We want to sell a bare folding quadcopter frame to companies that build survey and delivery drones. They add their own motors, flight controller and payload, and they're tired of frames that fill a van. It's 950 mm class, measured rotor to rotor across the diagonal, and we expect 300 a year. Folded, the frame has to stand within 620 x 560 mm and 600 mm high. One person opens and locks it by hand, with no tools and no loose parts.

Customers' drive pods clamp on 30 mm round tube and put the rotor 50 mm beyond its end. Each pod weighs 0.5 kg, pushes 5 kg flat out and needs 20 A plus a throttle signal. Power is two 6S packs in series, 44.4 V and 80 A peak, on XT90 plugs. A pack is up to 200 x 70 x 110 mm and 2 kg, and must come out without tools. Flight controllers use 30.5 or 45 mm square hole patterns and need open sky above. The payload is 3 kg, up to 250 x 200 mm and 200 mm tall, and hangs underneath. Count on 12 kg at take-off and a 3 g landing on all four corners. It flies in dry weather but will stand in wet grass.

Aim for a bare frame of 2.75 kg, and $700 in parts and making, bought items included. We're a small machining and panel-routing shop. Our dust extraction isn't rated for conductive dust, and at this volume I won't pay for injection tools. Two people do the assembly, so keep it to hand tools.

## Design

**What the brief turns into**

- Full thrust is 49 N per rotor. The rotor sits 304 mm from the fold pivot, so each joint holds 49 × 0.304 = 14.9 N m upward.
- On the ground a pod pulls the arm down with 0.5 × 9.81 × 0.304 = 1.5 N m.
- A 3 g landing puts 12 × 9.81 × 3 / 4 = 88 N on each foot.

**Where four arms go when folded**

1. *The arms fold down, like an umbrella.* Arms that swing sideways in the body's plane would lie along its edges. The pivots are 174 mm from the centre, so neighbours are 246 mm apart. An arm reaching 254 mm would run into the next joint before its pod is counted. Plug-in arms fit anywhere, but they are loose parts. Folded down, the tubes pass the tray's corners with 29 mm to spare, and their tips stay 200 mm above the ground.

2. *Packs go under the body, payload under the packs, controller on top.* Packs on the roof would take the open sky and put 80 A leads beside the compass. The stack is a two-plate body, a 137 mm high box, 48 mm posts and a tray whose underside is 249 mm up.

3. *The legs splay by 20°.* Upright struts at their roots, 218 mm apart, would leave 198 mm between them, too little for a 250 mm payload. Splayed, they put the skids 525 mm apart.

**A stiff body without carbon**

4. *Plates and panels are woven glass-epoxy, FR4.* Carbon-epoxy is lighter and two to three times stiffer, but its dust conducts and the sheet costs more. Phenolic laminate is cheap but takes up water. The body plates, box floor and tray are 2 mm; walls, deck, box sides, back and door are 1.6 mm to save mass.

5. *The two body plates stand 40 mm apart and work as a couple.* Their mid-planes are 42 mm apart, so a joint loads each with 14.9 / 0.042 = 355 N. In the top plate six M3 screws share it: 355 / (6 × 3 × 2) = 10 MPa in the laminate. In the bottom plate two close-fitting 3 mm dowels may take it alone, at 30 MPa.

6. *Arms are drawn 6061 tube, 30 × 1 mm.* At the sleeve's mouth the moment is 49 × 0.264 = 12.9 N m. Over a section modulus of 639 mm³ that is 20 MPa.

**A joint that carries thrust, leads and a lock**

7. *Two short pivot screws, not one through pin.* The leads run through an 18 mm bore on the pivot line. A 4.5 mm pin across it would leave 8.2 mm at best for an 8.5 mm braided bundle. Each screw has a ground pin in a bronze bush and stops at the bore.

8. *Thrust goes into the milled block, not the lock.* Behind the pivot the sleeve carries on as a tail, and its two feet press on the block's floor about 19 mm back: 14.9 / 0.019 = 784 N. The pivots take that plus the thrust, 833 N, or 417 N a screw. A catch carrying flight loads would put similar force through a small lever and its 4 mm pin.

9. *A sprung pawl holds the arm up.* It stands on top of the tail and sees 1.5 / 0.019 = 79 N from the pod, and three times that in a 3 g landing. Its face is 1 mm eccentric, so it rises about 0.017 mm per degree and takes up 0.27 mm of tolerance and wear in 16°. A plain catch would leave that as rattle. The spring pushes with about 10 N (2.4 N/mm × 4 mm). Turning the red lever 24° frees the arm. Lifting the pod's weight takes about 6 N at the tube tip, and the pawl snaps in by itself.

**Packs that come out by hand**

10. *One end of the box is a door.* It has two bought hinges and two sprung toggle latches, and with the arms up it opens about 216° before it meets a strut. Between the corner blocks the bay is 152 mm wide, 237 mm long and 124 mm high. Each pack has its own strap, and its leads leave through notches in the door to the plugs above.

**Legs for a 3 g landing**

11. *Struts and skids are 7075 tube with a 0.7 mm wall.* The foot's lever on the skid is 179 mm: 88 × 0.179 = 15.8 N m over 123 mm³, or 128 MPa. 6061 of this section would yield at 34 N m; 7075 holds to 62.

12. *Clamps tie the struts to the tray.* The foot's lever on the strut is then 84 mm instead of 153 mm: 7.4 N m over 198 mm³, or 37 MPa. The skid's bending may add as much again through the tees, which has to be worked out. Cross bolts tighten on crush sleeves, so a thin tube is squeezed by 0.1 mm and no more.

**Power and leads**

13. *One distribution board sits in the body.* It has a 125 A main fuse and four outlets. Their blade fuses, the payload socket, and the controller's 5 V converter and signal header aren't in the model yet. Each arm's power pair and signal wire run through its joint to a plug parked inside the tube tip. About 80 mm is coiled there, so the plug draws out to be mated.

**Making, at 300 a year**

- Plates and panels: drilled and routed. Inside corners are rounded for the cutter, and tabs have reliefs at their roots.
- Arm tubes, struts, skids: sawn; struts drilled in a jig, so socket and tee line up.
- Joint blocks, sleeves, levers, leg sockets, tray clamps: milled 6061, with 7075 for the levers. Pivot and lever holes are reamed in one set-up.
- Tees: turned, then cross-bored and slit.
- Standoffs, posts, deck spacers, crush sleeves, bushes: turned. Pivot screws: turned, hardened, ground.
- Corner blocks: sawn square bar, drilled and tapped.
- Lock springs: coiled from stainless wire. Battery pad: cut from foam sheet. Power board: etched and assembled.
- Cover: vacuum formed over one raised tool. Feet: pressed in a simple rubber mould.
- Bought: hinges, latches, plugs, fuses, straps, grommets, pins and screws.

**Assembly and service**

1. Build each joint aside; screw joints and standoffs to the bottom plate.
2. Build each leg aside and screw it on.
3. Build the box with its door and hang it under the plate.
4. Fit board, walls and leads; clamp the arm tubes.
5. Close with the top plate, then deck and cover.
6. Hang the tray and close its clamps round the struts.
7. Slide in the skids, pinch them on a flat table, push on the feet.

For a blown fuse, four screws lift deck and cover together. The 132 mm hatch beneath clears the 120 mm board.

**Check against the brief**

- 950 mm class: met, 951 mm across the rotors.
- Folded size: met, 554 × 500 mm over the feet, 515 mm high.
- No tools or loose parts to unfold or change packs: met as drawn, with snap-in levers, 6 N to lift an arm, and hand latches and straps; the lever catches must keep to it.
- Pods and supply: met for the 30 mm tube, the plugs and the signal's wires; heating at 20 A an arm and at the 80 A peak is to be tested, and so is the main fuse. By 80 / 0.75 = 107 A it is the 125 A size; one of 80 A would have no margin for the payload's current and might blow in flight. Its terminals are rated at 150 A, as 120 A would fall short of the fuse, and the 90 A plugs, leads and board copper have to be tested for lasting through an overload until it blows. Between 90 and 125 A it may never blow, so the board needs a current sensor to warn the pilot.
- Packs: met, 76 mm of width for each 70 mm pack, 237 mm of length for 200 and 124 mm of height for 110.
- Controller patterns and open sky: met; the deck has both hole squares, and the cover is plastic.
- Payload size: met, 292 mm between the tray brackets and 249 mm under the tray. Post screw heads stand 3 mm proud, so it needs spacers, and the customer drills its fixing holes.
- 5 kg thrust, 3 kg payload and 3 g landing: stresses are low in the sections worked above, the highest being the skid's, a quarter of its yield; the whole frame is to be tested.
- Wet grass: anodised aluminium, low-uptake laminate, and stainless screws and nuts, as blackening hardly stops rust; to be tested.
- Mass 2.75 kg: missed. I estimate 3.08 kg, to be weighed; glass-epoxy and aluminium tube instead of carbon are the main causes. With 4 kg of packs, 3 kg of payload and 2 kg of pods, take-off mass comes to 12.08 kg before the controller, slightly over the 12 kg. The tray is cut back to 254 x 204 mm, just over the payload's size, with four 30 mm tongues to the leg clamps. A closed sheet of 326 x 234 mm would weigh 75 g more; between the posts the tray keeps 204 / 234 = 87% of that sheet's stiffness. It has no windows, which would take the room for the customers' fixing holes. Question to the buyer: may the rest of the excess stay, on the frame and at take-off?
- $700: not costed; parts and hours must be added up before release. Glass-epoxy, drawn tube and the formed cover serve it.
- Dust and tooling: no carbon is cut and no injection tool has to be paid for; the copper-clad power board has to be routed by a board maker.
- Hand tools: met if a hand-lever press counts, for the pins, bushes and broaching nuts.

One weak spot is open: the plates flex more than carbon ones would. The rotors' tilt at full thrust has to be worked out, and the plates thickened if it's too much for the controller. Another I don't accept: the greased pawl locks itself only while friction stays above about 0.09, so it needs a vibration test. Grease can bring it lower, and an arm could then drop with its rotor turning: each lever must get a hand-released catch against turning back, at the cost of a part per arm. That need is missed: how the catch leaves the pawl its 16° of take-up, lets it snap in and stays shut in vibration is to be worked out. The board has no precharge, so packs must have anti-spark plugs. Question to the buyer: can they? If not, the board needs a precharge circuit.

**To be done next**

The model that follows has no lever catches yet, and release waits for all three steps.

1. Work out the lever catches and add them, with the board's missing parts.
2. Get the buyer's answers on mass and plugs.
3. Do the sums, costing and tests named above.

design.py (build123d, millimetres) builds the pieces and their assembly, and ends with product, the parts list, where each made piece names the folder of its shop programs. Its other words: bodies: what moves as one, the first standing still; joins: how the copies of a body hold; joints: a tree, each at 0 in the pose drawn; after: joints that move first; holds_by: the pair that keeps a setting, or hand, or load; stops: copies that meet at the end of a range; springs: their two ends; cables: drawn only; order: each copy with the way it comes from, and how far; show: about six seconds of the product at work; slack: loose by nature, but captive; in_place: wound, tied or threaded where it sits; carries: the load of its use; yearly: how many are made in a year; spec: the ratings, loads, sizes and flows of such a product; drives: what moves each axis; tools: tool points with their payload. Part 1 of 2:

FILE: design.py
"""Umbrella-folding quadcopter frame, 950 class, with battery box and payload tray; sold without drives."""

from math import asin, atan2, cos, degrees, hypot, pi, radians, sin, sqrt, tan

from build123d import *


# ---- Stock and holes
SHEET = 2  # body plates, box floor and tray
PANEL = 1.6  # walls, deck, box sides, back and door
ARM_WALL = 1
LEG_WALL = 0.7  # struts and skids
TUBE_PLAY, SKID_PLAY = 0.1, 0.05  # over drawn or centreless-ground tube, which holds 0.05
LEAD_IN, EDGE = 0.4, 0.3
SLIT, SLIT_SAW = 1.2, 40
M3, M3_CLEAR = 3, 3.2
M25, M25_CLEAR = 2.5, 2.7
M5, M5_CLEAR = 5, 5.3
PRESS_NUT_HOLE = 4.2  # PEM KFS2-M3
DOWEL, DOWEL_L, DOWEL_GRIP, DOWEL_PLAY = 3, 8, 0.02, 0.05
REAMED, PILOT_PAST = 0.2, 0.6  # what a pilot hole leaves for the reamer, and how far it runs past
ROUTER_R = 1.1
TAB, TAB_PLAY = 24, 0.2

# ---- Body
FLOOR_Z, BODY_GAP = 438, 40
BODY_Z = FLOOR_Z - SHEET
ROOF_Z = FLOOR_Z + BODY_GAP
TOP_Z = ROOF_Z + SHEET
PLATE_HALF, PLATE_CORNER = 130, 167
ARM_ANGLES = (45, 135, 225, 315)
SIDE_ANGLES = (0, 90, 180, 270)
EAR_R, EAR_TIP, EAR_BLEND, AERIAL_X, AERIAL_D = 22, 149, 14, 137, 6.5
HATCH_HALF, HATCH_CORNER = 66, 78
LEAD_SLOT_AT, LEAD_SLOT, SPARE_HOLE_R, SPARE_HOLE_D = (-18, -101), (12, 8), 115, 5
WALL_AT, WALL_LENGTH, WALL_TABS = 126, 200, (-62, 62)
WALL_PLAY = 0.1
STANDOFF_D, STANDOFF_TAP, SPACER_D = 6, 9, 8
END_STANDOFF = (53, 112)
PLUG_X, PLUG_Z = (-32, 21), FLOOR_Z + BODY_GAP / 2
PLUG_W, PLUG_H, PLUG_NOSE, PLUG_SCREWS, PLUG_POLES = 22, 11, 5, 32, 10.9  # XT90E-M
PLUG_BACK = 14
PORT_X, PORT = 60, 14
PAYLOAD_HOLE_X, PAYLOAD_HOLE = 104, (20, 12)  # passes an XT30 plug down to the tray

# ---- Deck and cover
DECK_LIFT, DECK_HALF, DECK_CORNER, DECK_SCREW, DECK_EAR = 3, 93, 105, (91, 56), 5
DECK_Z = TOP_Z + DECK_LIFT
DECK_PATTERNS, DECK_SLOT, DECK_SLOT_AT = (30.5, 45), (44, 14), 52  # flight controller patterns and lead slots
GROMMET_LIP, GROMMET_WALL = 1, 2
COVER_Z = DECK_Z + PANEL
COVER_HALF, COVER_CORNER, COVER_EAVES, COVER_HIGH, COVER_CROWN = 86, 100, 16.5, 30, 42
COVER_WALL, COVER_DRAFT = 1.5, 3
COVER_EDGE = 2.5  # a formed sheet has round edges
COVER_SCREW_Y, COVER_TAB = 91, 10
ARROW_TIP, ARROW_BASE, ARROW_W, ARROW_DEEP = 80, 66, 16, 0.6

# ---- Arm joint; x runs outward from the pivot, u and w along and across the raised arm
PIVOT_R, PIVOT_Z, RISE, FOLD = 174, 454, 6.5, 90
BLOCK_BACK, BLOCK_FRONT, BLOCK_W, BLOCK_GAP = -57, -7.5, 35, 23
BLOCK_LOW, BLOCK_HIGH, CHEEK = FLOOR_Z - PIVOT_Z, ROOF_Z - PIVOT_Z, (BLOCK_W - BLOCK_GAP) / 2
BLOCK_EAR_R, BLOCK_EAR_TOP, BLOCK_EAR_TIP_R, BLOCK_R, BLOCK_BEVEL = 5.5, 14, 3.5, 4.1, 0.6
BLOCK_TOP_SCREWS, BLOCK_FOOT_SCREWS, BLOCK_SCREW_Y, BLOCK_TAP = (-52, -32, -12), (-52, -32, -17), (BLOCK_W - CHEEK) / 2, 7.5
BLOCK_DOWELS, DOWEL_DEEP = ((-43, BLOCK_SCREW_Y), (-24.5, -BLOCK_SCREW_Y)), DOWEL_L - SHEET
STOP_Z, STOP_BACK, STOP_FRONT, STOP_RELIEF, CHANNEL_W, CHANNEL_Z = -6, -22, -17.5, 0.5, 13, -11
BRIDGE_BACK, BRIDGE_Z = -41, 10
BLOCK_WINDOW_AT, BLOCK_WINDOW = (-41, 2), (22, 16)
PIVOT_THREAD, PIVOT_PITCH, PIVOT_THREAD_END, PIVOT_HEAD, PIVOT_KEY = 5, 0.5, 3.5, (7, 1.5), (2.5, 1.8)
PIVOT_D, PIVOT_PLAY, PIVOT_PIN, PIVOT_RELIEF = 4.5, 0.02, 2.5, (4.3, 0.8)
PIVOT_TAP = PIVOT_THREAD_END + PIVOT_RELIEF[1]  # beyond it the reamed hole centres the pin and bears its load
BUSH_D, BUSH_GRIP, BUSH_L, BUSH_FLANGE = 6, 0.03, 2, (8, 0.5)
BUSH_BORE = PIVOT_D + BUSH_GRIP  # pressing the bush in closes it to size
AXIS_W = 3
ARM_D, ARM_SEAT, ARM_TIP = 30, 9, 254
POD_OUT, THRUST = 50, 49  # the buyer's rotor, beyond the tube's tip, and its full thrust
SLEEVE_D, SLEEVE_FROM, SLEEVE_TO = 33, 6, 40
NOSE_D, NOSE_W = 27, 21.9
NOSE_BORE, BORE_DROP = 18, 1.5
TAIL_END, TAIL_RING, TAIL_STEP, TAIL_SLOT = -21, -4.5, -13, 14
SADDLE_D, SADDLE_W, LIP_BEVEL = 11.4, -3, 1  # the lip that the folded leads lie on
LAND_W = 13
LUG_W, LUG_L, LUG_R, LUG_OUT, LUG_SCREW_OUT = 12, 12, 3.1, 22, 18.7
LUG_SCREWS = (SLEEVE_TO - 9, SLEEVE_TO - 3)
SLIT_END, SLIT_IN = 18, 2  # the slit runs to the bottom of the tube's seat

# ---- Arm lock. Pawl, land, lever pin and pivots are greased.
# The wedge rises 0.017 a degree: it takes up 0.27 of tolerance and wear before the heel lands, and locks itself down to a friction of 0.09.
LOCK_U, LOCK_W, LOCK_SWING, LOCK_TAKE_UP = -18, 22.5, 24, 16
LOCK_X = LOCK_U * cos(radians(RISE)) - LOCK_W * sin(radians(RISE))
LOCK_Z = LOCK_U * sin(radians(RISE)) + LOCK_W * cos(radians(RISE))
LEVER_W, LEVER_PLAY, LEVER_HUB = 8, 0.2, 3.5
LEVER_PIN, LEVER_PIN_L, LEVER_PIN_PLAY, LEVER_PIN_GRIP = 4, BLOCK_W, 0.05, 0.02  # pressed in flush
PAWL_R, PAWL_WEDGE, PAWL_TIP, PAWL_BACK = LOCK_W - LAND_W, 1, 1.5, -4
PAWL_AT = (-PAWL_WEDGE * cos(radians(RISE)), -PAWL_WEDGE * sin(radians(RISE)))
PAWL_LOW = PAWL_AT[1] - sqrt(PAWL_R ** 2 - (PAWL_BACK - PAWL_AT[0]) ** 2)
HEEL_END, HEEL_Z, HEEL_T = -9.5, -2.7, 2.2  # as it lies on its seat
HEEL_SEAT_Z = LOCK_Z + HEEL_Z
BRIDGE_FRONT = LOCK_X + PAWL_BACK * cos(radians(LOCK_SWING)) + PAWL_LOW * sin(radians(LOCK_SWING))
HANDLE_T, HANDLE_KNEE, HANDLE_R, HANDLE_ARC = 2.5, 6.5, 16, 46
HANDLE_X = HANDLE_T / 2 - LEVER_HUB
LEVER_SLOT = (-9.5, 2.5)
SPRING_D, SPRING_WIRE, SPRING_FITTED, SPRING_FREE, SPRING_COILS = 4, 0.6, 14, 18, 12
SPRING_SEAT, SPRING_SEAT_DEEP, SPRING_DROP = 5, 1.5, 6
SPRING_X, SPRING_Z = LOCK_X + PAWL_BACK + SPRING_SEAT_DEEP, LOCK_Z - SPRING_DROP
RAMP_DROP = 1  # from this far under the spring's axis, the lever's seat runs out as an open ramp
RAMP_AT = (PAWL_BACK + SPRING_SEAT_DEEP, -SPRING_DROP - RAMP_DROP)
BLOCK_POCKETS = {  # from x, to x, width, from z, to z, corner radius
    "tail room": (BRIDGE_FRONT, 11, BLOCK_GAP, STOP_Z, BLOCK_HIGH, BLOCK_R),  # its floor is the thrust stop
    "floor relief": (STOP_FRONT, 0, BLOCK_GAP, STOP_Z - STOP_RELIEF, STOP_Z, BLOCK_R),  # the tail bears only under the pawl
    "lead channel": (STOP_BACK - 5, -2, CHANNEL_W, CHANNEL_Z, STOP_Z, BLOCK_R),
    "lead tunnel": (BLOCK_BACK - 5, STOP_BACK, BLOCK_GAP, BLOCK_LOW, BRIDGE_Z, BLOCK_R),
    "back opening": (BLOCK_BACK - 5, BRIDGE_BACK, BLOCK_GAP, BRIDGE_Z, BLOCK_HIGH, BLOCK_R),
    "heel seat": (LOCK_X + HEEL_END - 3.5, LOCK_X, LEVER_W + LEVER_PLAY, HEEL_SEAT_Z, BLOCK_HIGH, LUG_R),
}

# ---- Battery box
BOX_HALF_W, BOX_HALF_L, BOX_Z = 86, 121, 299
BOX_IN, BOX_H = BOX_HALF_W - PANEL, BODY_Z - BOX_Z
VENT_Y, VENT_Z, VENT = (-67.5, -37.5, 0, 37.5, 67.5), (336, 396), (48, 7)
BACK_Y, BACK_TABS, BACK_VENTS = 117, (-45, 45), (-50, -25, 0, 25, 50)
CUBE, CUBE_L, CUBE_HOLE = 8, 14, 3
LOW_SCREWS_Y = (-82, -22, 22, 82)
HIGH_SCREWS_Y = (-75, 18, 80)
PAD = (140, 220, 3)
FLOOR_SLOT, FLOOR_SLOT_PITCH, FLOOR_SLOTS = (124, 16), 30, 7  # under the pad; the ribs between them span from side to side
STRAP_W, STRAP_T, STRAP_X, STRAP_Y, STRAP_Z, STRAP_SLOT = 20, 1.2, 37.5, -114, sum(VENT_Z) / 2, (23, 2.2)
DOOR_H, DOOR_R, DOOR_TRIM, NOTCH_W, NOTCH_H, NOTCH_R = 128, 3, 0.3, 28, 20, 4
DOOR_FACE = -BOX_HALF_L - PANEL
HINGE_Z, HINGE_L, HINGE_LEAF, HINGE_T, KNUCKLE_R = (341, 395), 25, 12, 0.8, 1.7
HINGE_X, HINGE_Y = -BOX_HALF_W - KNUCKLE_R, -BOX_HALF_L + HINGE_T - KNUCKLE_R
HINGE_PITCH, HINGE_HOLE = 17, 8
LATCH_X, LATCH_Z, LATCH_PIVOT, LATCH_SCREWS, LATCH_LEVER, LATCH_SWING = 79.5, (341, 391), 4.5, (-13, -5), 21.5, 105
KEEPER_T, KEEPER_Y, KEEPER_PITCH, KEEPER_W, KEEPER_LIP, KEEPER_HOOK, LATCH_BOSS = 1, DOOR_FACE + 7, 15, 8, 3.8, 0.5, 3
# The sprung bail (about 290 N/mm) is drawn into its keeper, and pulls with some 85 N once the pins' play is taken up.
# Its line lies 1.6 past the lever's pivot, behind a hump of 0.3, and leans 14 degrees toward the box, so it draws the door shut.
BAIL_WIRE, BAIL_W, BAIL_STUB, BAIL_DRAW, BAIL_SLACK = 1.5, 18, 6, 0.4, 60
BAIL_PIN, BAIL_BAR = (-8.5, 5), (BOX_HALF_W - LATCH_X + KEEPER_T + BAIL_WIRE / 2 - BAIL_DRAW, 0.8)

# ---- Tray and landing gear
TRAY, TRAY_TONGUES, TRAY_R, TRAY_TOP, TRAY_SCREW_X = (254, 204), (326, 30), 8, 251, 152
POST_X, POST_D, POST_COLLAR, POST_TAP = 80, 8, (10, 12), 9
LEG_X, LEG_Y, SPLAY = 109, 55.5, 20
STRUT_D, STRUT_L, STRUT_HOLE, SKID_D, SKID_L = 20, 425, 15, 16, 492
CRUSH_D, CRUSH_PLAY, CRUSH_SQUEEZE = 5, 0.1, 0.1  # the sleeves that the cross bolts are tightened on
FOOT_D, FOOT_L, FOOT_END_D, FOOT_BAND, FOOT_GROOVE, FOOT_CAP, FOOT_GRIP = 29, 30, 25, (8.5, 22), (23, 1.5), 4, 0.6
SKID_Z = FOOT_D / 2
SKID_X = LEG_X + (BODY_Z - SKID_Z) * tan(radians(SPLAY))
TEE_D, TEE_TOP, TEE_END_R, TEE_WAIST, TEE_SEAT, TEE_FLATS = 22.5, 35, 10.5, 6, 15, 21.8
TEE_BOLT = TEE_SEAT + STRUT_HOLE
TEE_FLAT_FROM, PINCH_Z, PINCH_SEAT, PINCH_SPOT, PINCH_TAP = 24, 11.2, 5, 5.8, 8.5
SOCKET_D, SOCKET_L, SOCKET_FLANGE, SOCKET_FLATS, SOCKET_FLAT_L = 23.5, 31, 8, 22.2, 12
SOCKET_SEAT = (BODY_Z - SKID_Z) / cos(radians(SPLAY)) - TEE_SEAT - STRUT_L
SOCKET_BOLT = SOCKET_SEAT + STRUT_HOLE
SOCKET_EAR_Y, SOCKET_EAR_R, SOCKET_EAR_T, SOCKET_EAR_FROM = 16, 5, 4, 12.5
SOCKET_SAW, SOCKET_SAW_AT = 63, 40
CLAMP_H, CLAMP_W, CLAMP_SCREW_Y, CLAMP_R = 8, 33, 13.5, 2
CLAMP_GAP = 0.2  # the ears land when the strut is squeezed by 0.1, and then take the rest of the screws' pull
CAP_R, CAP_AT, CAP_EAR, CAP_SPOT = 13, 1.2, 6, 4.8
BRACKET_L, BRACKET_W, BRACKET_EAR = 32, 22, 7
CLAMP_Z = TRAY_TOP - SHEET - CLAMP_H / 2
CLAMP_X = LEG_X + (BODY_Z - CLAMP_Z) * tan(radians(SPLAY))

# ---- Power distribution
BOARD_HALF, BOARD_T, BOARD_LIFT, BOARD_SCREW = 60, 1.6, 10, (20, 49)
BOARD_TOP = FLOOR_Z + BOARD_LIFT + BOARD_T
INLET_AT, OUTLET_AT, SIGNAL_PIN_AT, SIGNAL_PIN_SLOT = 38, 46, 3.65, (2, 1)
XT90 = dict(w=20.8, h=10.4, poles=PLUG_POLES, hole=3.8, back=2.5, front=24.6, mate=10, grip=13)
XT60 = dict(w=15.5, h=8.2, poles=7.2, hole=2.7, back=2, front=16.35, mate=7.5, grip=9)
PLUG_SHROUD, PLUG_GRIP, VOLTS = 1, 0.04, 44.4
TIP_PLUG_U, LEAD_BOW_X, LEAD_BOW = ARM_TIP - 40, -75, 15
POWER_LEAD, SIGNAL_LEAD, BRAID = 3.5, 1.6, 8.5
COIL_FROM, COIL_R, COIL_PITCH, COIL_TURNS = 46, 10, 48, 3  # 80 of spare lead, so that the plug draws well out of the tube
FUSE_L, FUSE_T, FUSE_BODY, FUSE_STUDS = 41, 0.7, (16, 12, 8), [(-15, 0), (15, 0)]
TERMINAL_D, TERMINAL_H, TERMINAL_HOLE = 9, 6, 6.4
HEADER_Y, HEADER_HIGH, SIGNAL_PLUG, SIGNAL_PLUG_Y = 52, 7, (22.3, 7.5, 4.1), 20  # JST XH, eight ways

UP = (Align.CENTER, Align.CENTER, Align.MIN)
DOWN = (Align.CENTER, Align.CENTER, Align.MAX)


# ---- Patterns and shared sketches
def turned(x, y, angle):
    a = radians(angle)
    return x * cos(a) - y * sin(a), x * sin(a) + y * cos(a)


def four(x, y):
    return [(x, y), (-x, y), (-x, -y), (x, -y)]


def joint_holes(rows):
    return [turned(PIVOT_R + x, s * BLOCK_SCREW_Y, a) for a in ARM_ANGLES for x in rows for s in (-1, 1)]


LEG_HOLES = four(LEG_X, LEG_Y - SOCKET_EAR_Y) + four(LEG_X, LEG_Y + SOCKET_EAR_Y)
STANDOFFS = LEG_HOLES + four(*END_STANDOFF) + four(*DECK_SCREW)
DOWEL_HOLES = [turned(PIVOT_R + x, y, a) for a in ARM_ANGLES for x, y in BLOCK_DOWELS]
CUBE_X = BOX_IN - CUBE / 2
FLOOR_HOLES = [(s * CUBE_X, y + 2 * CUBE_HOLE) for s in (1, -1) for y in LOW_SCREWS_Y]
HANGER_HOLES = [(s * CUBE_X, y - 2 * CUBE_HOLE) for s in (1, -1) for y in HIGH_SCREWS_Y]
POSTS = four(POST_X, LEG_Y)
BOARD_SCREWS = four(*BOARD_SCREW)
COVER_HOLES = [(0, -COVER_SCREW_Y), (0, COVER_SCREW_Y)]
HINGE_HOLES_Z = [z + s * HINGE_PITCH / 2 for z in HINGE_Z for s in (-1, 1)]
KEEPER_HOLES_Z = [z + s * KEEPER_PITCH / 2 for z in LATCH_Z for s in (-1, 1)]
TAB_SLOT = (TAB + PANEL + 2 * TAB_PLAY, PANEL + TAB_PLAY)


def octagon(half, corner, radius=0):
    """A square whose corners are cut off at the distance `corner` from its centre."""
    with BuildSketch() as s:
        Rectangle(2 * half, 2 * half)
        Rectangle(2 * corner, 2 * corner, rotation=45, mode=Mode.INTERSECT)
        if radius:
            fillet(s.vertices(), radius)
    return s.sketch


def body_plate(rows):
    """What the two body plates share: outline, wall slots, joint and standoff holes."""
    with BuildSketch() as s:
        add(octagon(PLATE_HALF, PLATE_CORNER, 1))
        with PolarLocations(WALL_AT, 4), Locations([(0, y) for y in WALL_TABS]):
            SlotOverall(*TAB_SLOT, rotation=90, mode=Mode.SUBTRACT)
        with Locations(joint_holes(rows) + STANDOFFS):
            Circle(M3_CLEAR / 2, mode=Mode.SUBTRACT)
    return s.sketch


def tabbed_panel(length, height, tabs):
    """A panel with tabs on both long edges, and a cutter relief at each tab's root."""
    with BuildSketch() as s:
        Rectangle(length, height)
        with Locations([(x, 0) for x in tabs]):
            Rectangle(TAB, height + 2 * SHEET)
            with GridLocations(TAB + 2 * ROUTER_R, height, 2, 2):
                Circle(ROUTER_R, mode=Mode.SUBTRACT)
    return s.sketch


def keyed(w, h):
    """The outline of an XT plug: square at plus (-x), round at minus (+x)."""
    with BuildSketch() as s:
        Rectangle(w, h)
        fillet(s.vertices().group_by(Axis.X)[-1], 0.45 * h)
        fillet(s.vertices().group_by(Axis.X)[0], 0.14 * h)
    return s.sketch


def pinch_collar(d, lug_out, root):
    """A round collar with a pinch lug toward +x."""
    with BuildSketch() as s:
        Circle(d / 2)
        Rectangle(lug_out, LUG_W, align=(Align.MIN, Align.CENTER))
        fillet([v for v in s.vertices() if abs(v.Y) > 1 and v.X < lug_out - 1], root)
        fillet(s.vertices().group_by(Axis.X)[-1], 1)
    return s.sketch


# ---- Body. Plates and panels are woven glass-epoxy laminate (FR4, the flame-retardant G10), free of copper and masked black.
def make_top_plate():
    with BuildPart() as p:
        with BuildSketch() as s:
            add(body_plate(BLOCK_TOP_SCREWS))
            with PolarLocations(EAR_TIP - EAR_R, 2):
                Circle(EAR_R)
            fillet([v for v in s.vertices() if abs(abs(v.X) - PLATE_HALF) < 0.01 and abs(v.Y) < EAR_R], EAR_BLEND)
            with PolarLocations(AERIAL_X, 2):  # SMA bulkhead sockets
                Circle(AERIAL_D / 2, mode=Mode.SUBTRACT)
            add(octagon(HATCH_HALF, HATCH_CORNER, 8), mode=Mode.SUBTRACT)
            with PolarLocations(PIVOT_R + LOCK_X + sum(LEVER_SLOT) / 2, 4, ARM_ANGLES[0]):
                RectangleRounded(LEVER_SLOT[1] - LEVER_SLOT[0], LEVER_W + 1, ROUTER_R, mode=Mode.SUBTRACT)
            with PolarLocations(SPARE_HOLE_R, 4, ARM_ANGLES[0]):
                Circle(SPARE_HOLE_D / 2, mode=Mode.SUBTRACT)
            with Locations(LEAD_SLOT_AT):
                SlotOverall(*LEAD_SLOT, mode=Mode.SUBTRACT)
        extrude(amount=SHEET)
    return p.part


def make_bottom_plate():
    with BuildPart() as p:
        with BuildSketch():
            add(body_plate(BLOCK_FOOT_SCREWS))
            with PolarLocations(PIVOT_R + AXIS_W + 2, 4, ARM_ANGLES[0]):  # room for the folded sleeves
                Circle(SLEEVE_D / 2 + 1, mode=Mode.SUBTRACT)
            with Locations(HANGER_HOLES + BOARD_SCREWS):
                Circle(M3_CLEAR / 2, mode=Mode.SUBTRACT)
            with Locations(DOWEL_HOLES):
                Circle((DOWEL + DOWEL_PLAY) / 2, mode=Mode.SUBTRACT)
            with Locations((PAYLOAD_HOLE_X, 0)):
                SlotOverall(*PAYLOAD_HOLE, rotation=90, mode=Mode.SUBTRACT)
            with Locations([(x, BACK_Y) for x in BACK_TABS]):
                SlotOverall(*TAB_SLOT, mode=Mode.SUBTRACT)
        extrude(amount=SHEET)
    return p.part


def make_wall():
    with BuildPart() as p:
        extrude(tabbed_panel(WALL_LENGTH, BODY_GAP - WALL_PLAY, WALL_TABS), PANEL)
    return p.part


def make_front_wall():
    with BuildPart() as p:
        with BuildSketch():
            add(tabbed_panel(WALL_LENGTH, BODY_GAP - WALL_PLAY, WALL_TABS))
            for x, turn in zip(PLUG_X, (0, 180)):
                with Locations((x, 0)):  # XT90E-M panel cut-out
                    add(keyed(PLUG_W + 0.4, PLUG_H + 0.4), rotation=turn, mode=Mode.SUBTRACT)
                    with GridLocations(PLUG_SCREWS, 0, 2, 1):
                        Circle(M25_CLEAR / 2, mode=Mode.SUBTRACT)
            with Locations((PORT_X, 0)):
                RectangleRounded(PORT, PORT, ROUTER_R, mode=Mode.SUBTRACT)
        extrude(amount=PANEL)
    return p.part


def make_deck():
    with BuildPart() as p:
        with BuildSketch() as s:
            add(octagon(DECK_HALF, DECK_CORNER))
            with Locations(four(*DECK_SCREW) + COVER_HOLES):
                Circle(DECK_EAR)
            fillet(s.vertices(), 2)
            with Locations(four(*DECK_SCREW) + [h for side in DECK_PATTERNS for h in four(side / 2, side / 2)]):
                Circle(M3_CLEAR / 2, mode=Mode.SUBTRACT)
            with Locations(COVER_HOLES):
                Circle(PRESS_NUT_HOLE / 2, mode=Mode.SUBTRACT)
            with PolarLocations(DECK_SLOT_AT, 4):
                SlotOverall(*DECK_SLOT, rotation=90, mode=Mode.SUBTRACT)
        extrude(amount=PANEL)
    return p.part


def cover_body(inset):
    """The cover's outside, or with an inset of one wall the room under it."""
    pitch = atan2(COVER_HIGH - COVER_EAVES, COVER_HALF - 1 - COVER_CROWN)
    crown = COVER_CROWN - inset * tan(pitch / 2)
    high = COVER_HIGH - inset
    roof = Plane(origin=(0, -COVER_CROWN, COVER_HIGH), x_dir=(1, 0, 0), z_dir=(0, -sin(pitch), cos(pitch)))
    tip, base = ((COVER_CROWN - y) / cos(pitch) for y in (ARROW_TIP, ARROW_BASE))
    with BuildPart() as p:
        extrude(octagon(COVER_HALF - inset, COVER_CORNER - inset), COVER_HIGH, taper=COVER_DRAFT)
        with BuildSketch():
            Rectangle(2 * (crown + high / tan(pitch)), 2 * (crown + high / tan(pitch)))
        with BuildSketch(Plane.XY.offset(high)):
            Rectangle(2 * crown, 2 * crown)
        loft(ruled=True, mode=Mode.INTERSECT)
        fillet([e for e in p.edges() if e.center().Z > 1], COVER_EDGE - inset)
        with BuildSketch(roof.offset(1 - inset)):  # the sunken arrow points ahead
            Polygon((0, tip), (ARROW_W / 2, base), (-ARROW_W / 2, base), align=None)
            if inset:
                offset(amount=inset)
        extrude(amount=-1 - ARROW_DEEP, mode=Mode.SUBTRACT)
    return p.part


def cover_tabs():
    with BuildSketch() as s:
        Rectangle(COVER_TAB, 2 * (COVER_SCREW_Y + DECK_EAR))
        Rectangle(3 * COVER_TAB, 2 * COVER_HALF - 0.2)
        fillet([v for v in s.vertices() if abs(v.X) < COVER_TAB], BLOCK_R)
        with Locations(COVER_HOLES):
            Circle(M3_CLEAR / 2, mode=Mode.SUBTRACT)
    return s.sketch


def make_cover():
    with BuildPart() as p:
        add(cover_body(0))
        extrude(cover_tabs(), COVER_WALL)
        add(cover_body(COVER_WALL), mode=Mode.SUBTRACT)
    return p.part


def make_standoff():
    with BuildPart() as p:
        Cylinder(STANDOFF_D / 2, BODY_GAP, align=UP)
        chamfer(p.edges().filter_by(GeomType.CIRCLE), EDGE)
        with Locations(Pos(0, 0, BODY_GAP), Rot(180, 0, 0)):
            Hole(M3 / 2, STANDOFF_TAP)
    return p.part


def make_deck_spacer():
    with BuildPart() as p:
        Cylinder(SPACER_D / 2, DECK_LIFT, align=UP)
        Hole(M3_CLEAR / 2)
    return p.part


# ---- Arm joint
def block_profile():
    """The joint block from the side: its lower front face stops the folded sleeve."""
    belly = AXIS_W - SLEEVE_D / 2
    stop_x = lambda z: (belly - z * sin(radians(RISE))) / cos(radians(RISE))
    ear_x, ear_z = turned(BLOCK_EAR_R, 0, RISE)
    tip_x = ear_x - (BLOCK_EAR_TOP - ear_z) * tan(radians(RISE))
    with BuildSketch() as s:
        with BuildLine():
            Polyline((ear_x, ear_z), (tip_x, BLOCK_EAR_TOP), (BLOCK_FRONT, BLOCK_EAR_TOP), (BLOCK_FRONT, BLOCK_HIGH),
                     (BLOCK_BACK, BLOCK_HIGH), (BLOCK_BACK, BLOCK_LOW), (stop_x(BLOCK_LOW), BLOCK_LOW),
                     (stop_x(-BLOCK_EAR_R), -BLOCK_EAR_R), (0, -BLOCK_EAR_R))
            CenterArc((0, 0), BLOCK_EAR_R, -90, 90 + RISE)
        make_face()
        fillet([v for v in s.vertices() if v.X < -1 and BLOCK_LOW + 1 < v.Y < BLOCK_HIGH - 1], BLOCK_R)
        fillet(s.vertices().sort_by_distance((tip_x, BLOCK_EAR_TOP, 0))[0], BLOCK_EAR_TIP_R)
    return s.sketch


def make_joint_block():
    with BuildPart() as p:
        extrude(Plane.XZ * block_profile(), BLOCK_W / 2, both=True)
        chamfer(p.faces().filter_by(Axis.Y).edges(), BLOCK_BEVEL)
        with BuildSketch(Plane.XZ), Locations(BLOCK_WINDOW_AT):
            RectangleRounded(*BLOCK_WINDOW, BLOCK_R)
        extrude(amount=BLOCK_W / 2, both=True, mode=Mode.SUBTRACT)
        with Locations(Plane.XZ.offset(BLOCK_W / 2), Plane.ZX.offset(BLOCK_W / 2)):
            CounterBoreHole(PIVOT_D / 2, PIVOT_THREAD / 2, PIVOT_TAP, CHEEK + 1)
        with Locations(Pos(LOCK_X, BLOCK_W / 2, LOCK_Z) * Rot(-90, 0, 0)):
            CounterSinkHole((LEVER_PIN - LEVER_PIN_GRIP) / 2, LEVER_PIN / 2 + EDGE, BLOCK_W, 90)
        for x0, x1, wide, z0, z1, corner in BLOCK_POCKETS.values():
            with BuildSketch(Plane.XY.offset(z0)), Locations(((x0 + x1) / 2, 0)):
                RectangleRounded(x1 - x0, wide, corner)
            extrude(amount=z1 - z0, mode=Mode.SUBTRACT)
        with BuildSketch(Plane.YZ.offset(SPRING_X - SPRING_FITTED)), Locations((0, SPRING_Z)):
            Circle(SPRING_SEAT / 2)
        extrude(amount=SPRING_FITTED, mode=Mode.SUBTRACT)
        for rows, z in ((BLOCK_TOP_SCREWS, BLOCK_HIGH), (BLOCK_FOOT_SCREWS, BLOCK_LOW)):
            with Locations([(x, s * BLOCK_SCREW_Y, z) for x in rows for s in (-1, 1)]):
                Hole(M3 / 2, BLOCK_TAP)
        with Locations([Pos(x, y, BLOCK_LOW) * Rot(180, 0, 0) for x, y in BLOCK_DOWELS]):
            CounterBoreHole((DOWEL - REAMED) / 2, (DOWEL - DOWEL_GRIP) / 2, DOWEL_DEEP, DOWEL_DEEP + PILOT_PAST)
    return p.part


def tail_relief():
    """What is cut from under the tail, seen from the side; its upper edge lies on the block's floor."""
    foot_w = lambda u: (STOP_Z - u * sin(radians(RISE))) / cos(radians(RISE))
    belly, end = AXIS_W - NOSE_D / 2, TAIL_END - 5
    with BuildSketch() as s:
        Polygon((end, belly - 7), (TAIL_RING + LIP_BEVEL + 2, belly - 7), (TAIL_RING + LIP_BEVEL + 2, belly - 2), (TAIL_RING, belly + LIP_BEVEL),
                (TAIL_RING, foot_w(TAIL_RING)), (end, foot_w(end)), align=None)
        fillet(s.vertices().sort_by_distance((TAIL_RING, 0, 0))[0], LUG_R)
    return s.sketch


def make_arm_sleeve():
    """The arm lies along x, the pivot along y."""
    across = lambda u: Plane(origin=(u, 0, AXIS_W), x_dir=(0, 0, -1), z_dir=(1, 0, 0))
    with BuildPart() as p:
        with BuildSketch(across(TAIL_END)):
            Circle(NOSE_D / 2)
            Rectangle(NOSE_D, NOSE_W, mode=Mode.INTERSECT)
        extrude(amount=SLEEVE_FROM - TAIL_END)
        chamfer(p.faces().sort_by(Axis.X)[0].edges(), LEAD_IN)
        with BuildSketch(across(SLEEVE_FROM)):
            Circle(SLEEVE_D / 2)
        extrude(amount=SLEEVE_TO - SLEEVE_FROM)
        extrude(across(SLEEVE_TO) * pinch_collar(SLEEVE_D, LUG_OUT, LUG_R), -LUG_L)
        with Locations(across(SLEEVE_TO)):  # socket for 30 mm tube
            CounterSinkHole((ARM_D + TUBE_PLAY) / 2, ARM_D / 2 + LEAD_IN, SLEEVE_TO - ARM_SEAT, 90)
            with Locations((BORE_DROP, 0)):
                Hole(NOSE_BORE / 2)
        with BuildSketch(across(TAIL_END)), Locations((AXIS_W - LAND_W, 0)):  # the land that the pawl stands on
            Rectangle(NOSE_D, NOSE_D, align=(Align.MAX, Align.CENTER))
        extrude(amount=TAIL_STEP - TAIL_END, mode=Mode.SUBTRACT)
        with BuildSketch(across(TAIL_END)):  # the leads leave here when the arm is folded
            Rectangle(NOSE_D, TAIL_SLOT, align=(Align.MIN, Align.CENTER))
        extrude(amount=TAIL_RING - TAIL_END, mode=Mode.SUBTRACT)
        with Locations(Pos(TAIL_RING, 0, SADDLE_W) * Rot(0, 90, 0)):
            Cone(SADDLE_D / 2, 0, SADDLE_D / 2, align=UP, mode=Mode.SUBTRACT)
        extrude(Plane.XZ * tail_relief(), NOSE_D, both=True, mode=Mode.SUBTRACT)
        with BuildSketch(Plane.XZ):
            Circle(BUSH_D / 2)
        extrude(amount=NOSE_D, both=True, mode=Mode.SUBTRACT)
        with BuildSketch(Plane.XZ), Locations((SLIT_END, AXIS_W - ARM_D / 2 + SLIT_IN - SLIT_SAW / 2)):
            SlotCenterPoint((SLIT_SAW / 2, 0), (0, 0), SLIT_SAW)
        extrude(amount=SLIT / 2, both=True, mode=Mode.SUBTRACT)
        with Locations((SLEEVE_TO - LUG_L / 2, LUG_W / 2, AXIS_W - LUG_SCREW_OUT + 3)):  # seat of the screw heads
            Box(LUG_L, 5, 8, align=(Align.CENTER, Align.MIN, Align.MAX), mode=Mode.SUBTRACT)
        for d, way in ((M3_CLEAR, -1), (M3, 1)):
            with BuildSketch(Plane.XZ), Locations([(u, AXIS_W - LUG_SCREW_OUT) for u in LUG_SCREWS]):
                Circle(d / 2)
            extrude(amount=way * LUG_W, mode=Mode.SUBTRACT)
    return p.part


def lever_profile():
    """The lock lever about its pin. The pawl's face is a little eccentric, so it wedges on the land and locks itself."""
    on_face = lambda x: (x, PAWL_AT[1] - sqrt(PAWL_R ** 2 - (x - PAWL_AT[0]) ** 2))
    heel = [turned(x, z, -LOCK_TAKE_UP) for x, z in ((0, HEEL_Z + HEEL_T), (HEEL_END, HEEL_Z + HEEL_T), (HEEL_END, HEEL_Z))]
    root = (PAWL_BACK, HEEL_Z / cos(radians(LOCK_TAKE_UP)) - PAWL_BACK * tan(radians(LOCK_TAKE_UP)))
    with BuildSketch() as s:
        with BuildLine():
            Polyline(on_face(PAWL_TIP), turned(LEVER_HUB, 0, -15), *heel, root, on_face(PAWL_BACK))
            ThreePointArc(on_face(PAWL_BACK), on_face(0), on_face(PAWL_TIP))
        make_face()
        Circle(LEVER_HUB)
        with Locations((HANDLE_X, 0)):
            Rectangle(HANDLE_T, HANDLE_KNEE, align=(Align.CENTER, Align.MIN))
        with BuildLine(mode=Mode.PRIVATE) as spine:
            CenterArc((HANDLE_X - HANDLE_R, HANDLE_KNEE), HANDLE_R, 0, HANDLE_ARC)
        SlotArc(spine.edge(), HANDLE_T)
        Circle((LEVER_PIN + LEVER_PIN_PLAY) / 2, mode=Mode.SUBTRACT)
    return s.sketch


def make_lock_lever():
    """The spring's seat is open below: as the lever is released, the pawl swings up astride the spring, and the ramp comes square to its end."""
    ramp = Plane(origin=(RAMP_AT[0], 0, RAMP_AT[1]), x_dir=(0, 1, 0), z_dir=(cos(radians(LOCK_SWING)), 0, sin(radians(LOCK_SWING))))
    with BuildPart() as p:
        extrude(Plane.XZ * lever_profile(), LEVER_W / 2, both=True)
        with BuildSketch(Plane.YZ.offset(PAWL_BACK)), Locations((0, -SPRING_DROP)):
            Circle(SPRING_SEAT / 2)
        extrude(amount=SPRING_SEAT_DEEP, mode=Mode.SUBTRACT)
        with BuildSketch(ramp), Locations((0, -SPRING_SEAT / 2)):
            SlotCenterToCenter(SPRING_SEAT, SPRING_SEAT, rotation=90)
        extrude(amount=-SPRING_SEAT, mode=Mode.SUBTRACT)
    return p.part


def make_lock_spring():
    """The coil's envelope at its fitted length"""
    with BuildPart() as p:
        Cylinder(SPRING_D / 2, SPRING_FITTED, align=UP)
        Hole(SPRING_D / 2 - SPRING_WIRE)
    return p.part


def make_pivot_screw():
    """Its ground pin fits the cheek's reamed hole and runs in the bush; the thread only keeps it in."""
    neck, groove = PIVOT_RELIEF
    with BuildPart() as p:
        with Locations((0, 0, -groove)):
            Cylinder(PIVOT_THREAD / 2, PIVOT_THREAD_END - groove, align=DOWN)
        chamfer(p.edges().sort_by(Axis.Z)[0], EDGE)
        Cylinder(neck / 2, PIVOT_TAP, align=DOWN)
        Cylinder(PIVOT_HEAD[0] / 2, PIVOT_HEAD[1], align=UP)
        with Locations((0, 0, -PIVOT_TAP)):
            Cylinder((PIVOT_D - PIVOT_PLAY) / 2, CHEEK + PIVOT_PIN - PIVOT_TAP, align=DOWN)
        rims = p.edges().filter_by(GeomType.CIRCLE).sort_by(Axis.Z)
        chamfer([rims[0], rims[-1]], EDGE)
        with BuildSketch(Plane.XY.offset(PIVOT_HEAD[1])):
            RegularPolygon(PIVOT_KEY[0] / 2, 6, major_radius=False)
        extrude(amount=-PIVOT_KEY[1], mode=Mode.SUBTRACT)
    return p.part


def make_pivot_bush():
    with BuildPart() as p:
        Cylinder(BUSH_FLANGE[0] / 2, BUSH_FLANGE[1], align=UP)
        Cylinder((BUSH_D + BUSH_GRIP) / 2, BUSH_L, align=DOWN)
        chamfer(p.edges().sort_by(Axis.Z)[0], 0.2)
        chamfer(p.edges().sort_by(Axis.Z)[-1], EDGE)
        Hole(BUSH_BORE / 2)
    return p.part


def tube(d, wall, length):
    with BuildPart() as p:
        Cylinder(d / 2, length, align=UP)
        Hole(d / 2 - wall)
    return p.part


def make_arm_tube():
    """Its tip takes a clamp-on drive pod for 30 mm tube."""
    return tube(ARM_D, ARM_WALL, ARM_TIP - ARM_SEAT)


# ---- Battery box; the sides, the back and the door are drawn with the product's height as y
def box_side(bolts):
    with BuildSketch() as s:
        with Locations((0, BOX_Z)):
            Rectangle(2 * BOX_HALF_L, BOX_H, align=(Align.CENTER, Align.MIN))
        with Locations([(y, z) for y in VENT_Y for z in VENT_Z]):
            SlotOverall(*VENT, rotation=90, mode=Mode.SUBTRACT)
        with Locations([(y, BOX_Z + SHEET + CUBE / 2) for y in LOW_SCREWS_Y] + [(y, BODY_Z - CUBE / 2) for y in HIGH_SCREWS_Y]):
            Circle(M3_CLEAR / 2, mode=Mode.SUBTRACT)
        with Locations(bolts):
            Circle(M25_CLEAR / 2, mode=Mode.SUBTRACT)
    return s.sketch


def make_latch_side():
    with BuildPart() as p:
        extrude(box_side([(KEEPER_Y, z) for z in KEEPER_HOLES_Z]), PANEL)
    return p.part


def make_hinge_side():
    with BuildPart() as p:
        with BuildSketch():
            add(box_side([(HINGE_Y + HINGE_HOLE, z) for z in HINGE_HOLES_Z]))
            with Locations([(-BOX_HALF_L - 1, z) for z in HINGE_Z]):  # gains for the door's leaves
                RectangleRounded(2 * (HINGE_T + 1.2), HINGE_L + 3, ROUTER_R, mode=Mode.SUBTRACT)
        extrude(amount=PANEL)
    return p.part


def make_box_floor():
    with BuildPart() as p:
        with BuildSketch():
            Rectangle(2 * BOX_IN, 2 * BOX_HALF_L)
            with Locations(FLOOR_HOLES + POSTS):
                Circle(M3_CLEAR / 2, mode=Mode.SUBTRACT)
            with Locations((-STRAP_X, STRAP_Y), (STRAP_X, STRAP_Y)):
                SlotOverall(*STRAP_SLOT, mode=Mode.SUBTRACT)
            with GridLocations(0, FLOOR_SLOT_PITCH, 1, FLOOR_SLOTS):
                SlotOverall(*FLOOR_SLOT, mode=Mode.SUBTRACT)
            with Locations([(x, BACK_Y) for x in BACK_TABS]):
                SlotOverall(*TAB_SLOT, mode=Mode.SUBTRACT)
        extrude(amount=SHEET)
    return p.part


def make_box_back():
    middle = (BOX_Z + SHEET + BODY_Z) / 2
    with BuildPart() as p:
        with BuildSketch():
            add(tabbed_panel(2 * BOX_IN - TAB_PLAY, BOX_H - SHEET - WALL_PLAY, BACK_TABS))
            with Locations([(x, z - middle) for x in BACK_VENTS for z in VENT_Z]):
                SlotOverall(*VENT, rotation=90, mode=Mode.SUBTRACT)
            with Locations((-STRAP_X, STRAP_Z - middle), (STRAP_X, STRAP_Z - middle)):
                SlotOverall(*STRAP_SLOT, mode=Mode.SUBTRACT)
        extrude(amount=PANEL)
    return p.part


def make_door():
    top = BOX_Z + DOOR_H
    with BuildPart() as p:
        with BuildSketch() as s:
            with Locations((DOOR_TRIM / 2, BOX_Z)):
                Rectangle(2 * BOX_HALF_W - DOOR_TRIM, DOOR_H, align=(Align.CENTER, Align.MIN))
            fillet(s.vertices().group_by(Axis.Y)[-1], DOOR_R)
            with Locations([(x, top) for x in PLUG_X]):  # the packs' leads come out here
                Rectangle(NOTCH_W, 2 * NOTCH_H, mode=Mode.SUBTRACT)
            fillet([v for v in s.vertices() if abs(v.X) < BOX_HALF_W - 2 * DOOR_R], NOTCH_R)
            with Locations([(HINGE_X + HINGE_HOLE, z) for z in HINGE_HOLES_Z] + [(LATCH_X + x, z) for x in LATCH_SCREWS for z in LATCH_Z]):
                Circle(M25_CLEAR / 2, mode=Mode.SUBTRACT)
        extrude(amount=PANEL)
    return p.part


def make_corner_block():
    with BuildPart() as p:
        Box(CUBE, CUBE_L, CUBE)
        with Locations(Pos(0, CUBE_HOLE, 0), Pos(0, -CUBE_HOLE, 0) * Rot(0, 90, 0)):
            Hole(M3 / 2)
    return p.part


def pad_outline():
    with BuildSketch() as s:
        RectangleRounded(*PAD[:2], 8)
    return s.sketch


def make_battery_pad():
    with BuildPart() as p:
        extrude(pad_outline(), PAD[2])
    return p.part


# ---- Tray and landing gear
def make_tray():
    """Whole over the payload's size, where the customer drills; its tongues reach the clamps on the struts."""
    with BuildPart() as p:
        with BuildSketch() as s:
            Rectangle(*TRAY)
            with GridLocations(0, 2 * LEG_Y, 1, 2):
                Rectangle(*TRAY_TONGUES)
            fillet(s.vertices(), TRAY_R)
            with Locations(POSTS + four(TRAY_SCREW_X, LEG_Y)):
                Circle(M3_CLEAR / 2, mode=Mode.SUBTRACT)
        extrude(amount=SHEET)
    return p.part


def make_tray_post():
    length, (d, collar) = BOX_Z - TRAY_TOP, POST_COLLAR
    step = (d - POST_D) / 2
    with BuildPart() as p:
        with BuildSketch(Plane.XZ):
            Polygon((0, 0), (d / 2, 0), (d / 2, collar), (POST_D / 2, collar + 2 * step), (POST_D / 2, length - collar - 2 * step),
                    (d / 2, length - collar), (d / 2, length), (0, length), align=None)
        revolve()
        with Locations(Pos(0, 0, length), Rot(180, 0, 0)):
            Hole(M3 / 2, POST_TAP)
    return p.part


def bracket_outline():
    with BuildSketch() as s:
        with Locations((-CLAMP_GAP / 2, 0)):
            Rectangle(BRACKET_L, BRACKET_W, align=(Align.MAX, Align.CENTER))
            Rectangle(BRACKET_EAR, CLAMP_W, align=(Align.MAX, Align.CENTER))
        fillet([v for v in s.vertices() if v.X < -1 and abs(v.Y) < BRACKET_W / 2 + 1], CLAMP_R)
    return s.sketch


def make_tray_bracket():
    """About the strut's axis, which leans toward -x."""
    with BuildPart() as p:
        extrude(bracket_outline(), CLAMP_H / 2, both=True)
        Cylinder((STRUT_D + TUBE_PLAY) / 2, 4 * CLAMP_H, rotation=(0, -SPLAY, 0), mode=Mode.SUBTRACT)
        with Locations((TRAY_SCREW_X - CLAMP_X, 0)):
            Hole(M3 / 2)
        with Locations(Plane.YZ), GridLocations(2 * CLAMP_SCREW_Y, 0, 2, 1):
            Hole(M25 / 2, BRACKET_EAR + CLAMP_R + 1)
    return p.part


def cap_outline():
    with BuildSketch() as s:
        with Locations((CAP_AT, 0)):
            Circle(CAP_R)
        Rectangle(2 * CAP_EAR + CLAMP_GAP, CLAMP_W)
        split(bisect_by=Plane.YZ.offset(CLAMP_GAP / 2))
        fillet([v for v in s.vertices() if v.X > 1 and 1 < abs(v.Y) < CAP_R], CLAMP_R)
    return s.sketch


def make_tray_cap():
    with BuildPart() as p:
        extrude(cap_outline(), CLAMP_H / 2, both=True)
        Cylinder((STRUT_D + TUBE_PLAY) / 2, 4 * CLAMP_H, rotation=(0, -SPLAY, 0), mode=Mode.SUBTRACT)
        with Locations(Plane.YZ.offset(CAP_EAR + CLAMP_GAP / 2 + CAP_R)), GridLocations(2 * CLAMP_SCREW_Y, 0, 2, 1):
            CounterBoreHole(M25_CLEAR / 2, CAP_SPOT / 2, CAP_R)
    return p.part


def socket_flange():
    with BuildSketch() as s:
        with BuildLine():
            lean = degrees(asin((SOCKET_D / 2 - SOCKET_EAR_R) / SOCKET_EAR_Y))
            waist, (x, y) = turned(SOCKET_D / 2, 0, lean), turned(SOCKET_EAR_R, 0, lean)
            Polyline((0, 0), waist, (x, y + SOCKET_EAR_Y), (-x, y + SOCKET_EAR_Y), (-waist[0], waist[1]), close=True)
        make_face()
        with Locations((0, SOCKET_EAR_Y)):
            Circle(SOCKET_EAR_R)
        mirror(about=Plane.XZ)
        Circle(SOCKET_D / 2)
    return s.sketch


def make_leg_socket():
    """The strut lies along -z, and a cross bolt clocks it and draws the slit barrel shut; the face that meets the bottom plate passes through the origin."""
    seat = Plane.XY.rotated((0, -SPLAY, 0))
    with BuildPart() as p:
        Cylinder(SOCKET_D / 2, SOCKET_L, align=DOWN)
        extrude(Plane.XY.offset(-SOCKET_FLANGE) * socket_flange(), 2 * SOCKET_FLANGE)
        split(bisect_by=seat, keep=Keep.BOTTOM)
        with BuildSketch(seat.offset(-SOCKET_EAR_T)), GridLocations(0, 2 * SOCKET_EAR_FROM + SOCKET_D, 1, 2):
            Rectangle(2 * SOCKET_D, SOCKET_D)
        extrude(amount=-SOCKET_FLANGE, mode=Mode.SUBTRACT)
        with Locations(seat), GridLocations(0, 2 * SOCKET_EAR_Y, 1, 2):
            Hole(M3_CLEAR / 2, SOCKET_EAR_T + 1)
        with Locations(Pos(0, 0, -SOCKET_L) * Rot(180, 0, 0)):  # socket for 20 mm tube
            CounterSinkHole((STRUT_D + TUBE_PLAY) / 2, STRUT_D / 2 + LEAD_IN, SOCKET_L - SOCKET_SEAT, 90)
        with BuildSketch(Plane.XY.offset(-SOCKET_L)), GridLocations(SOCKET_FLATS + SOCKET_D, 0, 2, 1):
            Rectangle(SOCKET_D, SOCKET_D)
        extrude(amount=SOCKET_FLAT_L, mode=Mode.SUBTRACT)
        with BuildSketch(Plane.YZ), Locations((0, -SOCKET_SAW_AT)):
            Circle(SOCKET_SAW / 2)
        extrude(amount=SLIT / 2, both=True, mode=Mode.SUBTRACT)
        with Locations(Pos(0, 0, -SOCKET_BOLT) * Rot(0, 90, 0)):
            Hole(M3_CLEAR / 2)
    return p.part


def make_strut():
    with BuildPart() as p:
        add(tube(STRUT_D, LEG_WALL, STRUT_L))
        with Locations([Pos(0, 0, z) * Rot(0, 90, 0) for z in (STRUT_HOLE, STRUT_L - STRUT_HOLE)]):
            Hole((CRUSH_D + CRUSH_PLAY) / 2)
    return p.part

def make_crush_sleeve():
    """It lies across the strut; the halves of the tee or socket land on its domed ends, so the bolt can't crush the tube."""
    with BuildPart() as p:
        Cylinder(CRUSH_D / 2, STRUT_D)
        Sphere((STRUT_D - CRUSH_SQUEEZE) / 2, mode=Mode.INTERSECT)
        Hole(M3_CLEAR / 2)
    return p.part


def make_skid():
    with BuildPart() as p:
        add(tube(SKID_D, LEG_WALL, SKID_L))
        chamfer(p.edges().filter_by(GeomType.CIRCLE).group_by(SortBy.RADIUS)[-1], LEAD_IN)
    return p.part


def make_tee():
    """The skid lies along y, the strut along z; a sunk screw pinches the slit ring on the skid, and a cross bolt the seat on the strut."""
    with BuildPart() as p:
        with BuildSketch(Plane.XZ):
            with BuildLine():
                Polyline((0, -TEE_END_R), (0, TEE_TOP), (TEE_D / 2, TEE_TOP), (TEE_D / 2, TEE_WAIST), (TEE_END_R, 0))
                CenterArc((0, 0), TEE_END_R, -90, 90)
            make_face()
        revolve()
        with Locations((0, 0, TEE_TOP)):  # seats for 20 mm and 16 mm tube
            CounterSinkHole((STRUT_D + TUBE_PLAY) / 2, STRUT_D / 2 + LEAD_IN, TEE_TOP - TEE_SEAT, 90)
        Cylinder((SKID_D + SKID_PLAY) / 2, 2 * TEE_D, rotation=(90, 0, 0), mode=Mode.SUBTRACT)
        Box(SLIT, 2 * TEE_D, TEE_TOP, align=UP, mode=Mode.SUBTRACT)
        with BuildSketch(Plane.XZ), Locations((0, TEE_FLAT_FROM)), GridLocations(TEE_FLATS + TEE_D, 0, 2, 1):
            RectangleRounded(TEE_D, TEE_D, 3, align=(Align.CENTER, Align.MIN))
        extrude(amount=TEE_D, both=True, mode=Mode.SUBTRACT)
        with Locations(Pos(0, 0, TEE_BOLT) * Rot(0, 90, 0)):
            Hole(M3_CLEAR / 2)
        with Locations(Pos(-TEE_D / 2, 0, PINCH_Z) * Rot(0, -90, 0)):
            CounterBoreHole(M3_CLEAR / 2, PINCH_SPOT / 2, TEE_D / 2 - PINCH_SEAT, TEE_D / 2)
            Hole(M3 / 2, TEE_D / 2 + PINCH_TAP)
    return p.part


def make_foot():
    (z0, z1), (groove_d, groove) = FOOT_BAND, FOOT_GROOVE
    bore, end, band, neck = (SKID_D - FOOT_GRIP) / 2, FOOT_END_D / 2, FOOT_D / 2, groove_d / 2
    with BuildPart() as p:
        with BuildSketch(Plane.XZ) as s:
            Polygon((0, 0), (end, 0), (end, z0 - groove), (neck, z0 - groove), (neck, z0), (band, z0), (band, z1), (neck, z1),
                    (neck, z1 + groove), (end, z1 + groove), (end, FOOT_L), (bore + 0.8, FOOT_L), (bore, FOOT_L - 1.5), (bore, FOOT_CAP),
                    (0, FOOT_CAP), align=None)
            fillet([v for v in s.vertices() if v.X > band - 0.1 or v.X > end - 0.1 and not 1 < v.Y < FOOT_L - 1], 1.5)
        revolve()
    return p.part


# ---- Power distribution
def make_board():
    with BuildPart() as p:
        with BuildSketch():
            add(octagon(BOARD_HALF, BOARD_HALF))
            with Locations(BOARD_SCREWS):
                Circle(M3_CLEAR / 2, mode=Mode.SUBTRACT)
            with Locations((0, -INLET_AT)), GridLocations(XT90["poles"], 0, 2, 1):
                Circle(XT90["hole"] / 2, mode=Mode.SUBTRACT)
            with PolarLocations(OUTLET_AT, 4, ARM_ANGLES[0]), GridLocations(0, XT60["poles"], 1, 2):
                Circle(XT60["hole"] / 2, mode=Mode.SUBTRACT)
            with PolarLocations(OUTLET_AT + SIGNAL_PIN_AT, 4, ARM_ANGLES[0]):
                SlotOverall(*SIGNAL_PIN_SLOT, rotation=90, mode=Mode.SUBTRACT)
            with Locations(FUSE_STUDS):
                Circle(TERMINAL_HOLE / 2, mode=Mode.SUBTRACT)
        extrude(amount=BOARD_T)
    return p.part


# ---- Bought parts
def make_board_socket(w, h, poles, hole, back, front, mate, grip):
    """An angled XT socket; its mouth faces +x, and its legs stand in the board at x = 0."""
    mouth = Plane(origin=(front, 0, h / 2), x_dir=(0, 1, 0), z_dir=(1, 0, 0))
    with BuildPart() as p:
        extrude(mouth * keyed(w, h), -front - back)
        extrude(mouth * keyed(w - 2 * PLUG_SHROUD, h - 2 * PLUG_SHROUD), -mate, mode=Mode.SUBTRACT)
        with Locations((0, 0, 1)), GridLocations(0, poles, 1, 2):
            Cylinder(hole / 2 - 0.05, BOARD_T + 2, align=DOWN)
    return p.part


def make_lead_plug(w, h, poles, hole, back, front, mate, grip):
    """The XT plug that mates with it, drawn in the socket's place."""
    mouth = Plane(origin=(front, 0, h / 2), x_dir=(0, 1, 0), z_dir=(1, 0, 0))
    with BuildPart() as p:
        extrude(mouth * keyed(w, h), grip)
        extrude(mouth * keyed(w - 2 * PLUG_SHROUD + PLUG_GRIP, h - 2 * PLUG_SHROUD + PLUG_GRIP), -mate)
    return p.part


def make_signal_plug():
    """JST XHP-8, lying flat; its two ribs key it."""
    wide, length, thick = SIGNAL_PLUG
    with BuildPart() as p:
        Box(wide, length, thick, align=UP)
        with Locations((0, 0, thick)), GridLocations(wide - 4.8, 0, 2, 1):
            Box(0.8, length, 0.7, align=UP)
    return p.part


def make_strap():
    """It runs lengthwise round one pack, holds it down and against the back, and is buckled just inside the door."""
    front, high = STRAP_Y + STRAP_SLOT[1] / 2, STRAP_Z - STRAP_SLOT[1] / 2 - BOX_Z
    loop = [(front, 0), (BOX_HALF_L, 0), (BOX_HALF_L, SHEET), (BACK_Y + PANEL / 2, high), (BACK_Y - PANEL / 2, high), (-PAD[1] / 2, SHEET + PAD[2]), (front, SHEET)]
    with BuildPart() as p:
        with BuildSketch(Plane.YZ):
            Polygon(*loop, align=None)
            offset(amount=STRAP_T)
            Polygon(*loop, align=None, mode=Mode.SUBTRACT)
        extrude(amount=STRAP_W / 2, both=True)
    return p.part


def make_grommet(slot=DECK_SLOT, sheet=PANEL):
    """An oval grommet; its groove takes the sheet, whose underside is z = 0."""
    length, wide = slot
    with BuildPart() as p:
        with BuildSketch(Plane.XY.offset(-GROMMET_LIP)):
            SlotOverall(length + 2 * GROMMET_LIP, wide + 2 * GROMMET_LIP)
            SlotOverall(length - 2 * GROMMET_WALL, wide - 2 * GROMMET_WALL, mode=Mode.SUBTRACT)
        extrude(amount=sheet + 2 * GROMMET_LIP)
        with BuildSketch():
            Rectangle(2 * length, 2 * wide)
            SlotOverall(length, wide, mode=Mode.SUBTRACT)
        extrude(amount=sheet, mode=Mode.SUBTRACT)
    return p.part


def make_fuse():
    """MIDI bolt-down fuse; its blade lies on z = 0."""
    length, wide, high = FUSE_BODY
    with BuildPart() as p:
        with BuildSketch():
            RectangleRounded(FUSE_L, wide, 2)
            with Locations(FUSE_STUDS):
                Circle(M5_CLEAR / 2, mode=Mode.SUBTRACT)
        extrude(amount=FUSE_T)
        Box(length, wide, high)
    return p.part


def make_fuse_terminal():
    with BuildPart() as p:
        Cylinder(TERMINAL_D / 2, TERMINAL_H, align=UP)
        Cylinder(TERMINAL_HOLE / 2 - 0.05, BOARD_T, align=DOWN)
        Hole(M5 / 2)
    return p.part


def make_panel_plug():
    """XT90E-M; its flange lies behind the wall, on z = 0."""
    with BuildPart() as p:
        with BuildSketch():
            SlotOverall(PLUG_SCREWS + 9, PLUG_H + 4)
            with GridLocations(PLUG_SCREWS, 0, 2, 1):
                Circle(M25 / 2, mode=Mode.SUBTRACT)
        extrude(amount=-4)
        extrude(Pos(0, 0, PLUG_NOSE) * keyed(PLUG_W, PLUG_H), -PLUG_NOSE - PLUG_BACK + 5)
        extrude(Pos(0, 0, PLUG_NOSE) * keyed(PLUG_W - 2.4, PLUG_H - 2.4), -10, mode=Mode.SUBTRACT)
        with Locations((0, 0, -PLUG_BACK)), GridLocations(PLUG_POLES, 0, 2, 1):
            Cylinder(2.25, PLUG_BACK + PLUG_NOSE - 1, align=UP)
    return p.part


def hinge_leaf(middle):
    """One leaf along +x, on the -y side of its back at y = KNUCKLE_R; the middle knuckle turns on the other leaf's pin."""
    knuckle = HINGE_L / 3
    spans = [(0, knuckle - 0.2)] if middle else [(s * knuckle, knuckle) for s in (-1, 1)]
    with BuildPart() as p:
        with Locations((KNUCKLE_R + 0.2, KNUCKLE_R, 0)):
            Box(HINGE_LEAF - KNUCKLE_R, HINGE_T, HINGE_L, align=(Align.MIN, Align.MAX, Align.CENTER))
        for z, length in spans:
            with Locations((0, 0, z)):
                Cylinder(KNUCKLE_R, length)
            with Locations((0, KNUCKLE_R, z)):
                Box(KNUCKLE_R + 1, HINGE_T, length, align=(Align.MIN, Align.MAX, Align.CENTER))
        Cylinder(0.85 if middle else 0.8, HINGE_L, mode=Mode.SUBTRACT if middle else Mode.ADD)
        with Locations(Plane.XZ), Locations([(HINGE_HOLE, s * HINGE_PITCH / 2) for s in (-1, 1)]):
            Hole(M25_CLEAR / 2)
    return p.part


def make_hinge_frame_leaf():
    return hinge_leaf(False)


def make_hinge_door_leaf():
    return hinge_leaf(True)


def make_latch_base():
    """The latch stands on z = 0, with its pivot over the origin and its keeper toward +x."""
    with BuildPart() as p:
        with Locations((3, 0, 0)):
            Box(19, 8.8, 2, align=(Align.MAX, Align.CENTER, Align.MIN))
        with Locations((-16, 0, 0)):  # the shut lever lies on this lug
            Box(0.8, 8.8, LATCH_PIVOT + 1.9, align=(Align.MIN, Align.CENTER, Align.MIN))
        with BuildSketch(Plane.XZ), Locations((0, LATCH_PIVOT / 2 + 1)):
            SlotCenterToCenter(LATCH_PIVOT - 2, 3.4, rotation=90)
        extrude(amount=4.4, both=True)
        with Locations((0, 0, LATCH_PIVOT)):
            Cylinder(0.9, 11, rotation=(90, 0, 0))
        with Locations([(x, 0, 0) for x in LATCH_SCREWS]):
            Cylinder(M25, LATCH_BOSS, align=UP)
            Hole(M25 / 2)
    return p.part


def make_latch_lever():
    top, low = LATCH_PIVOT + 2.7, LATCH_PIVOT - 2.7
    with BuildPart() as p:
        with BuildSketch(Plane.XZ):
            Polygon((0, low), (0, top), (-17, top), (-LATCH_LEVER, top + 1.5), (-LATCH_LEVER, top + 0.5), (-17, top - 1.6), (-11, low), align=None)
            with Locations((0, LATCH_PIVOT)):
                Circle(2.7)
        extrude(amount=5.5, both=True)
        with BuildSketch():
            RectangleRounded(2 * LATCH_LEVER, 11, 4)
        extrude(amount=top + 2, mode=Mode.INTERSECT)
        with Locations((3, 0, top - 0.8)):
            Box(20, 9.2, 6, align=(Align.MAX, Align.CENTER, Align.MAX), mode=Mode.SUBTRACT)
        with Locations((1.9, 0, LATCH_PIVOT)):
            Box(2, 9.2, 6, align=(Align.MIN, Align.CENTER, Align.CENTER), mode=Mode.SUBTRACT)
        with Locations((0, 0, top)):
            Box(3.8, 9.2, 0.8, align=DOWN)
        for x, length in ((-3.5, 3), (-10, 1.4)):
            with Locations((x, 0, top)):
                Box(length, 9.2, 2, mode=Mode.SUBTRACT)
        with BuildSketch(Plane.XZ):
            with Locations((0, LATCH_PIVOT)):
                Circle(0.95)
            with Locations(BAIL_PIN):
                Circle(BAIL_WIRE / 2 + 0.05)
        extrude(amount=6, both=True, mode=Mode.SUBTRACT)
    return p.part


def make_latch_bail():
    pin, bar = ([(x, y, z) for y in ys] for (x, z), ys in ((BAIL_PIN, (BAIL_STUB - BAIL_W / 2, -BAIL_W / 2, BAIL_W / 2, BAIL_W / 2 - BAIL_STUB)), (BAIL_BAR, (-BAIL_W / 2, BAIL_W / 2))))
    with BuildPart() as p:
        with BuildLine() as wire:
            FilletPolyline(*pin[:2], *bar, *pin[2:], radius=2)
        with BuildSketch(Plane(origin=pin[0], z_dir=(0, -1, 0))):
            Circle(BAIL_WIRE / 2)
        sweep(path=wire.wire())
    return p.part
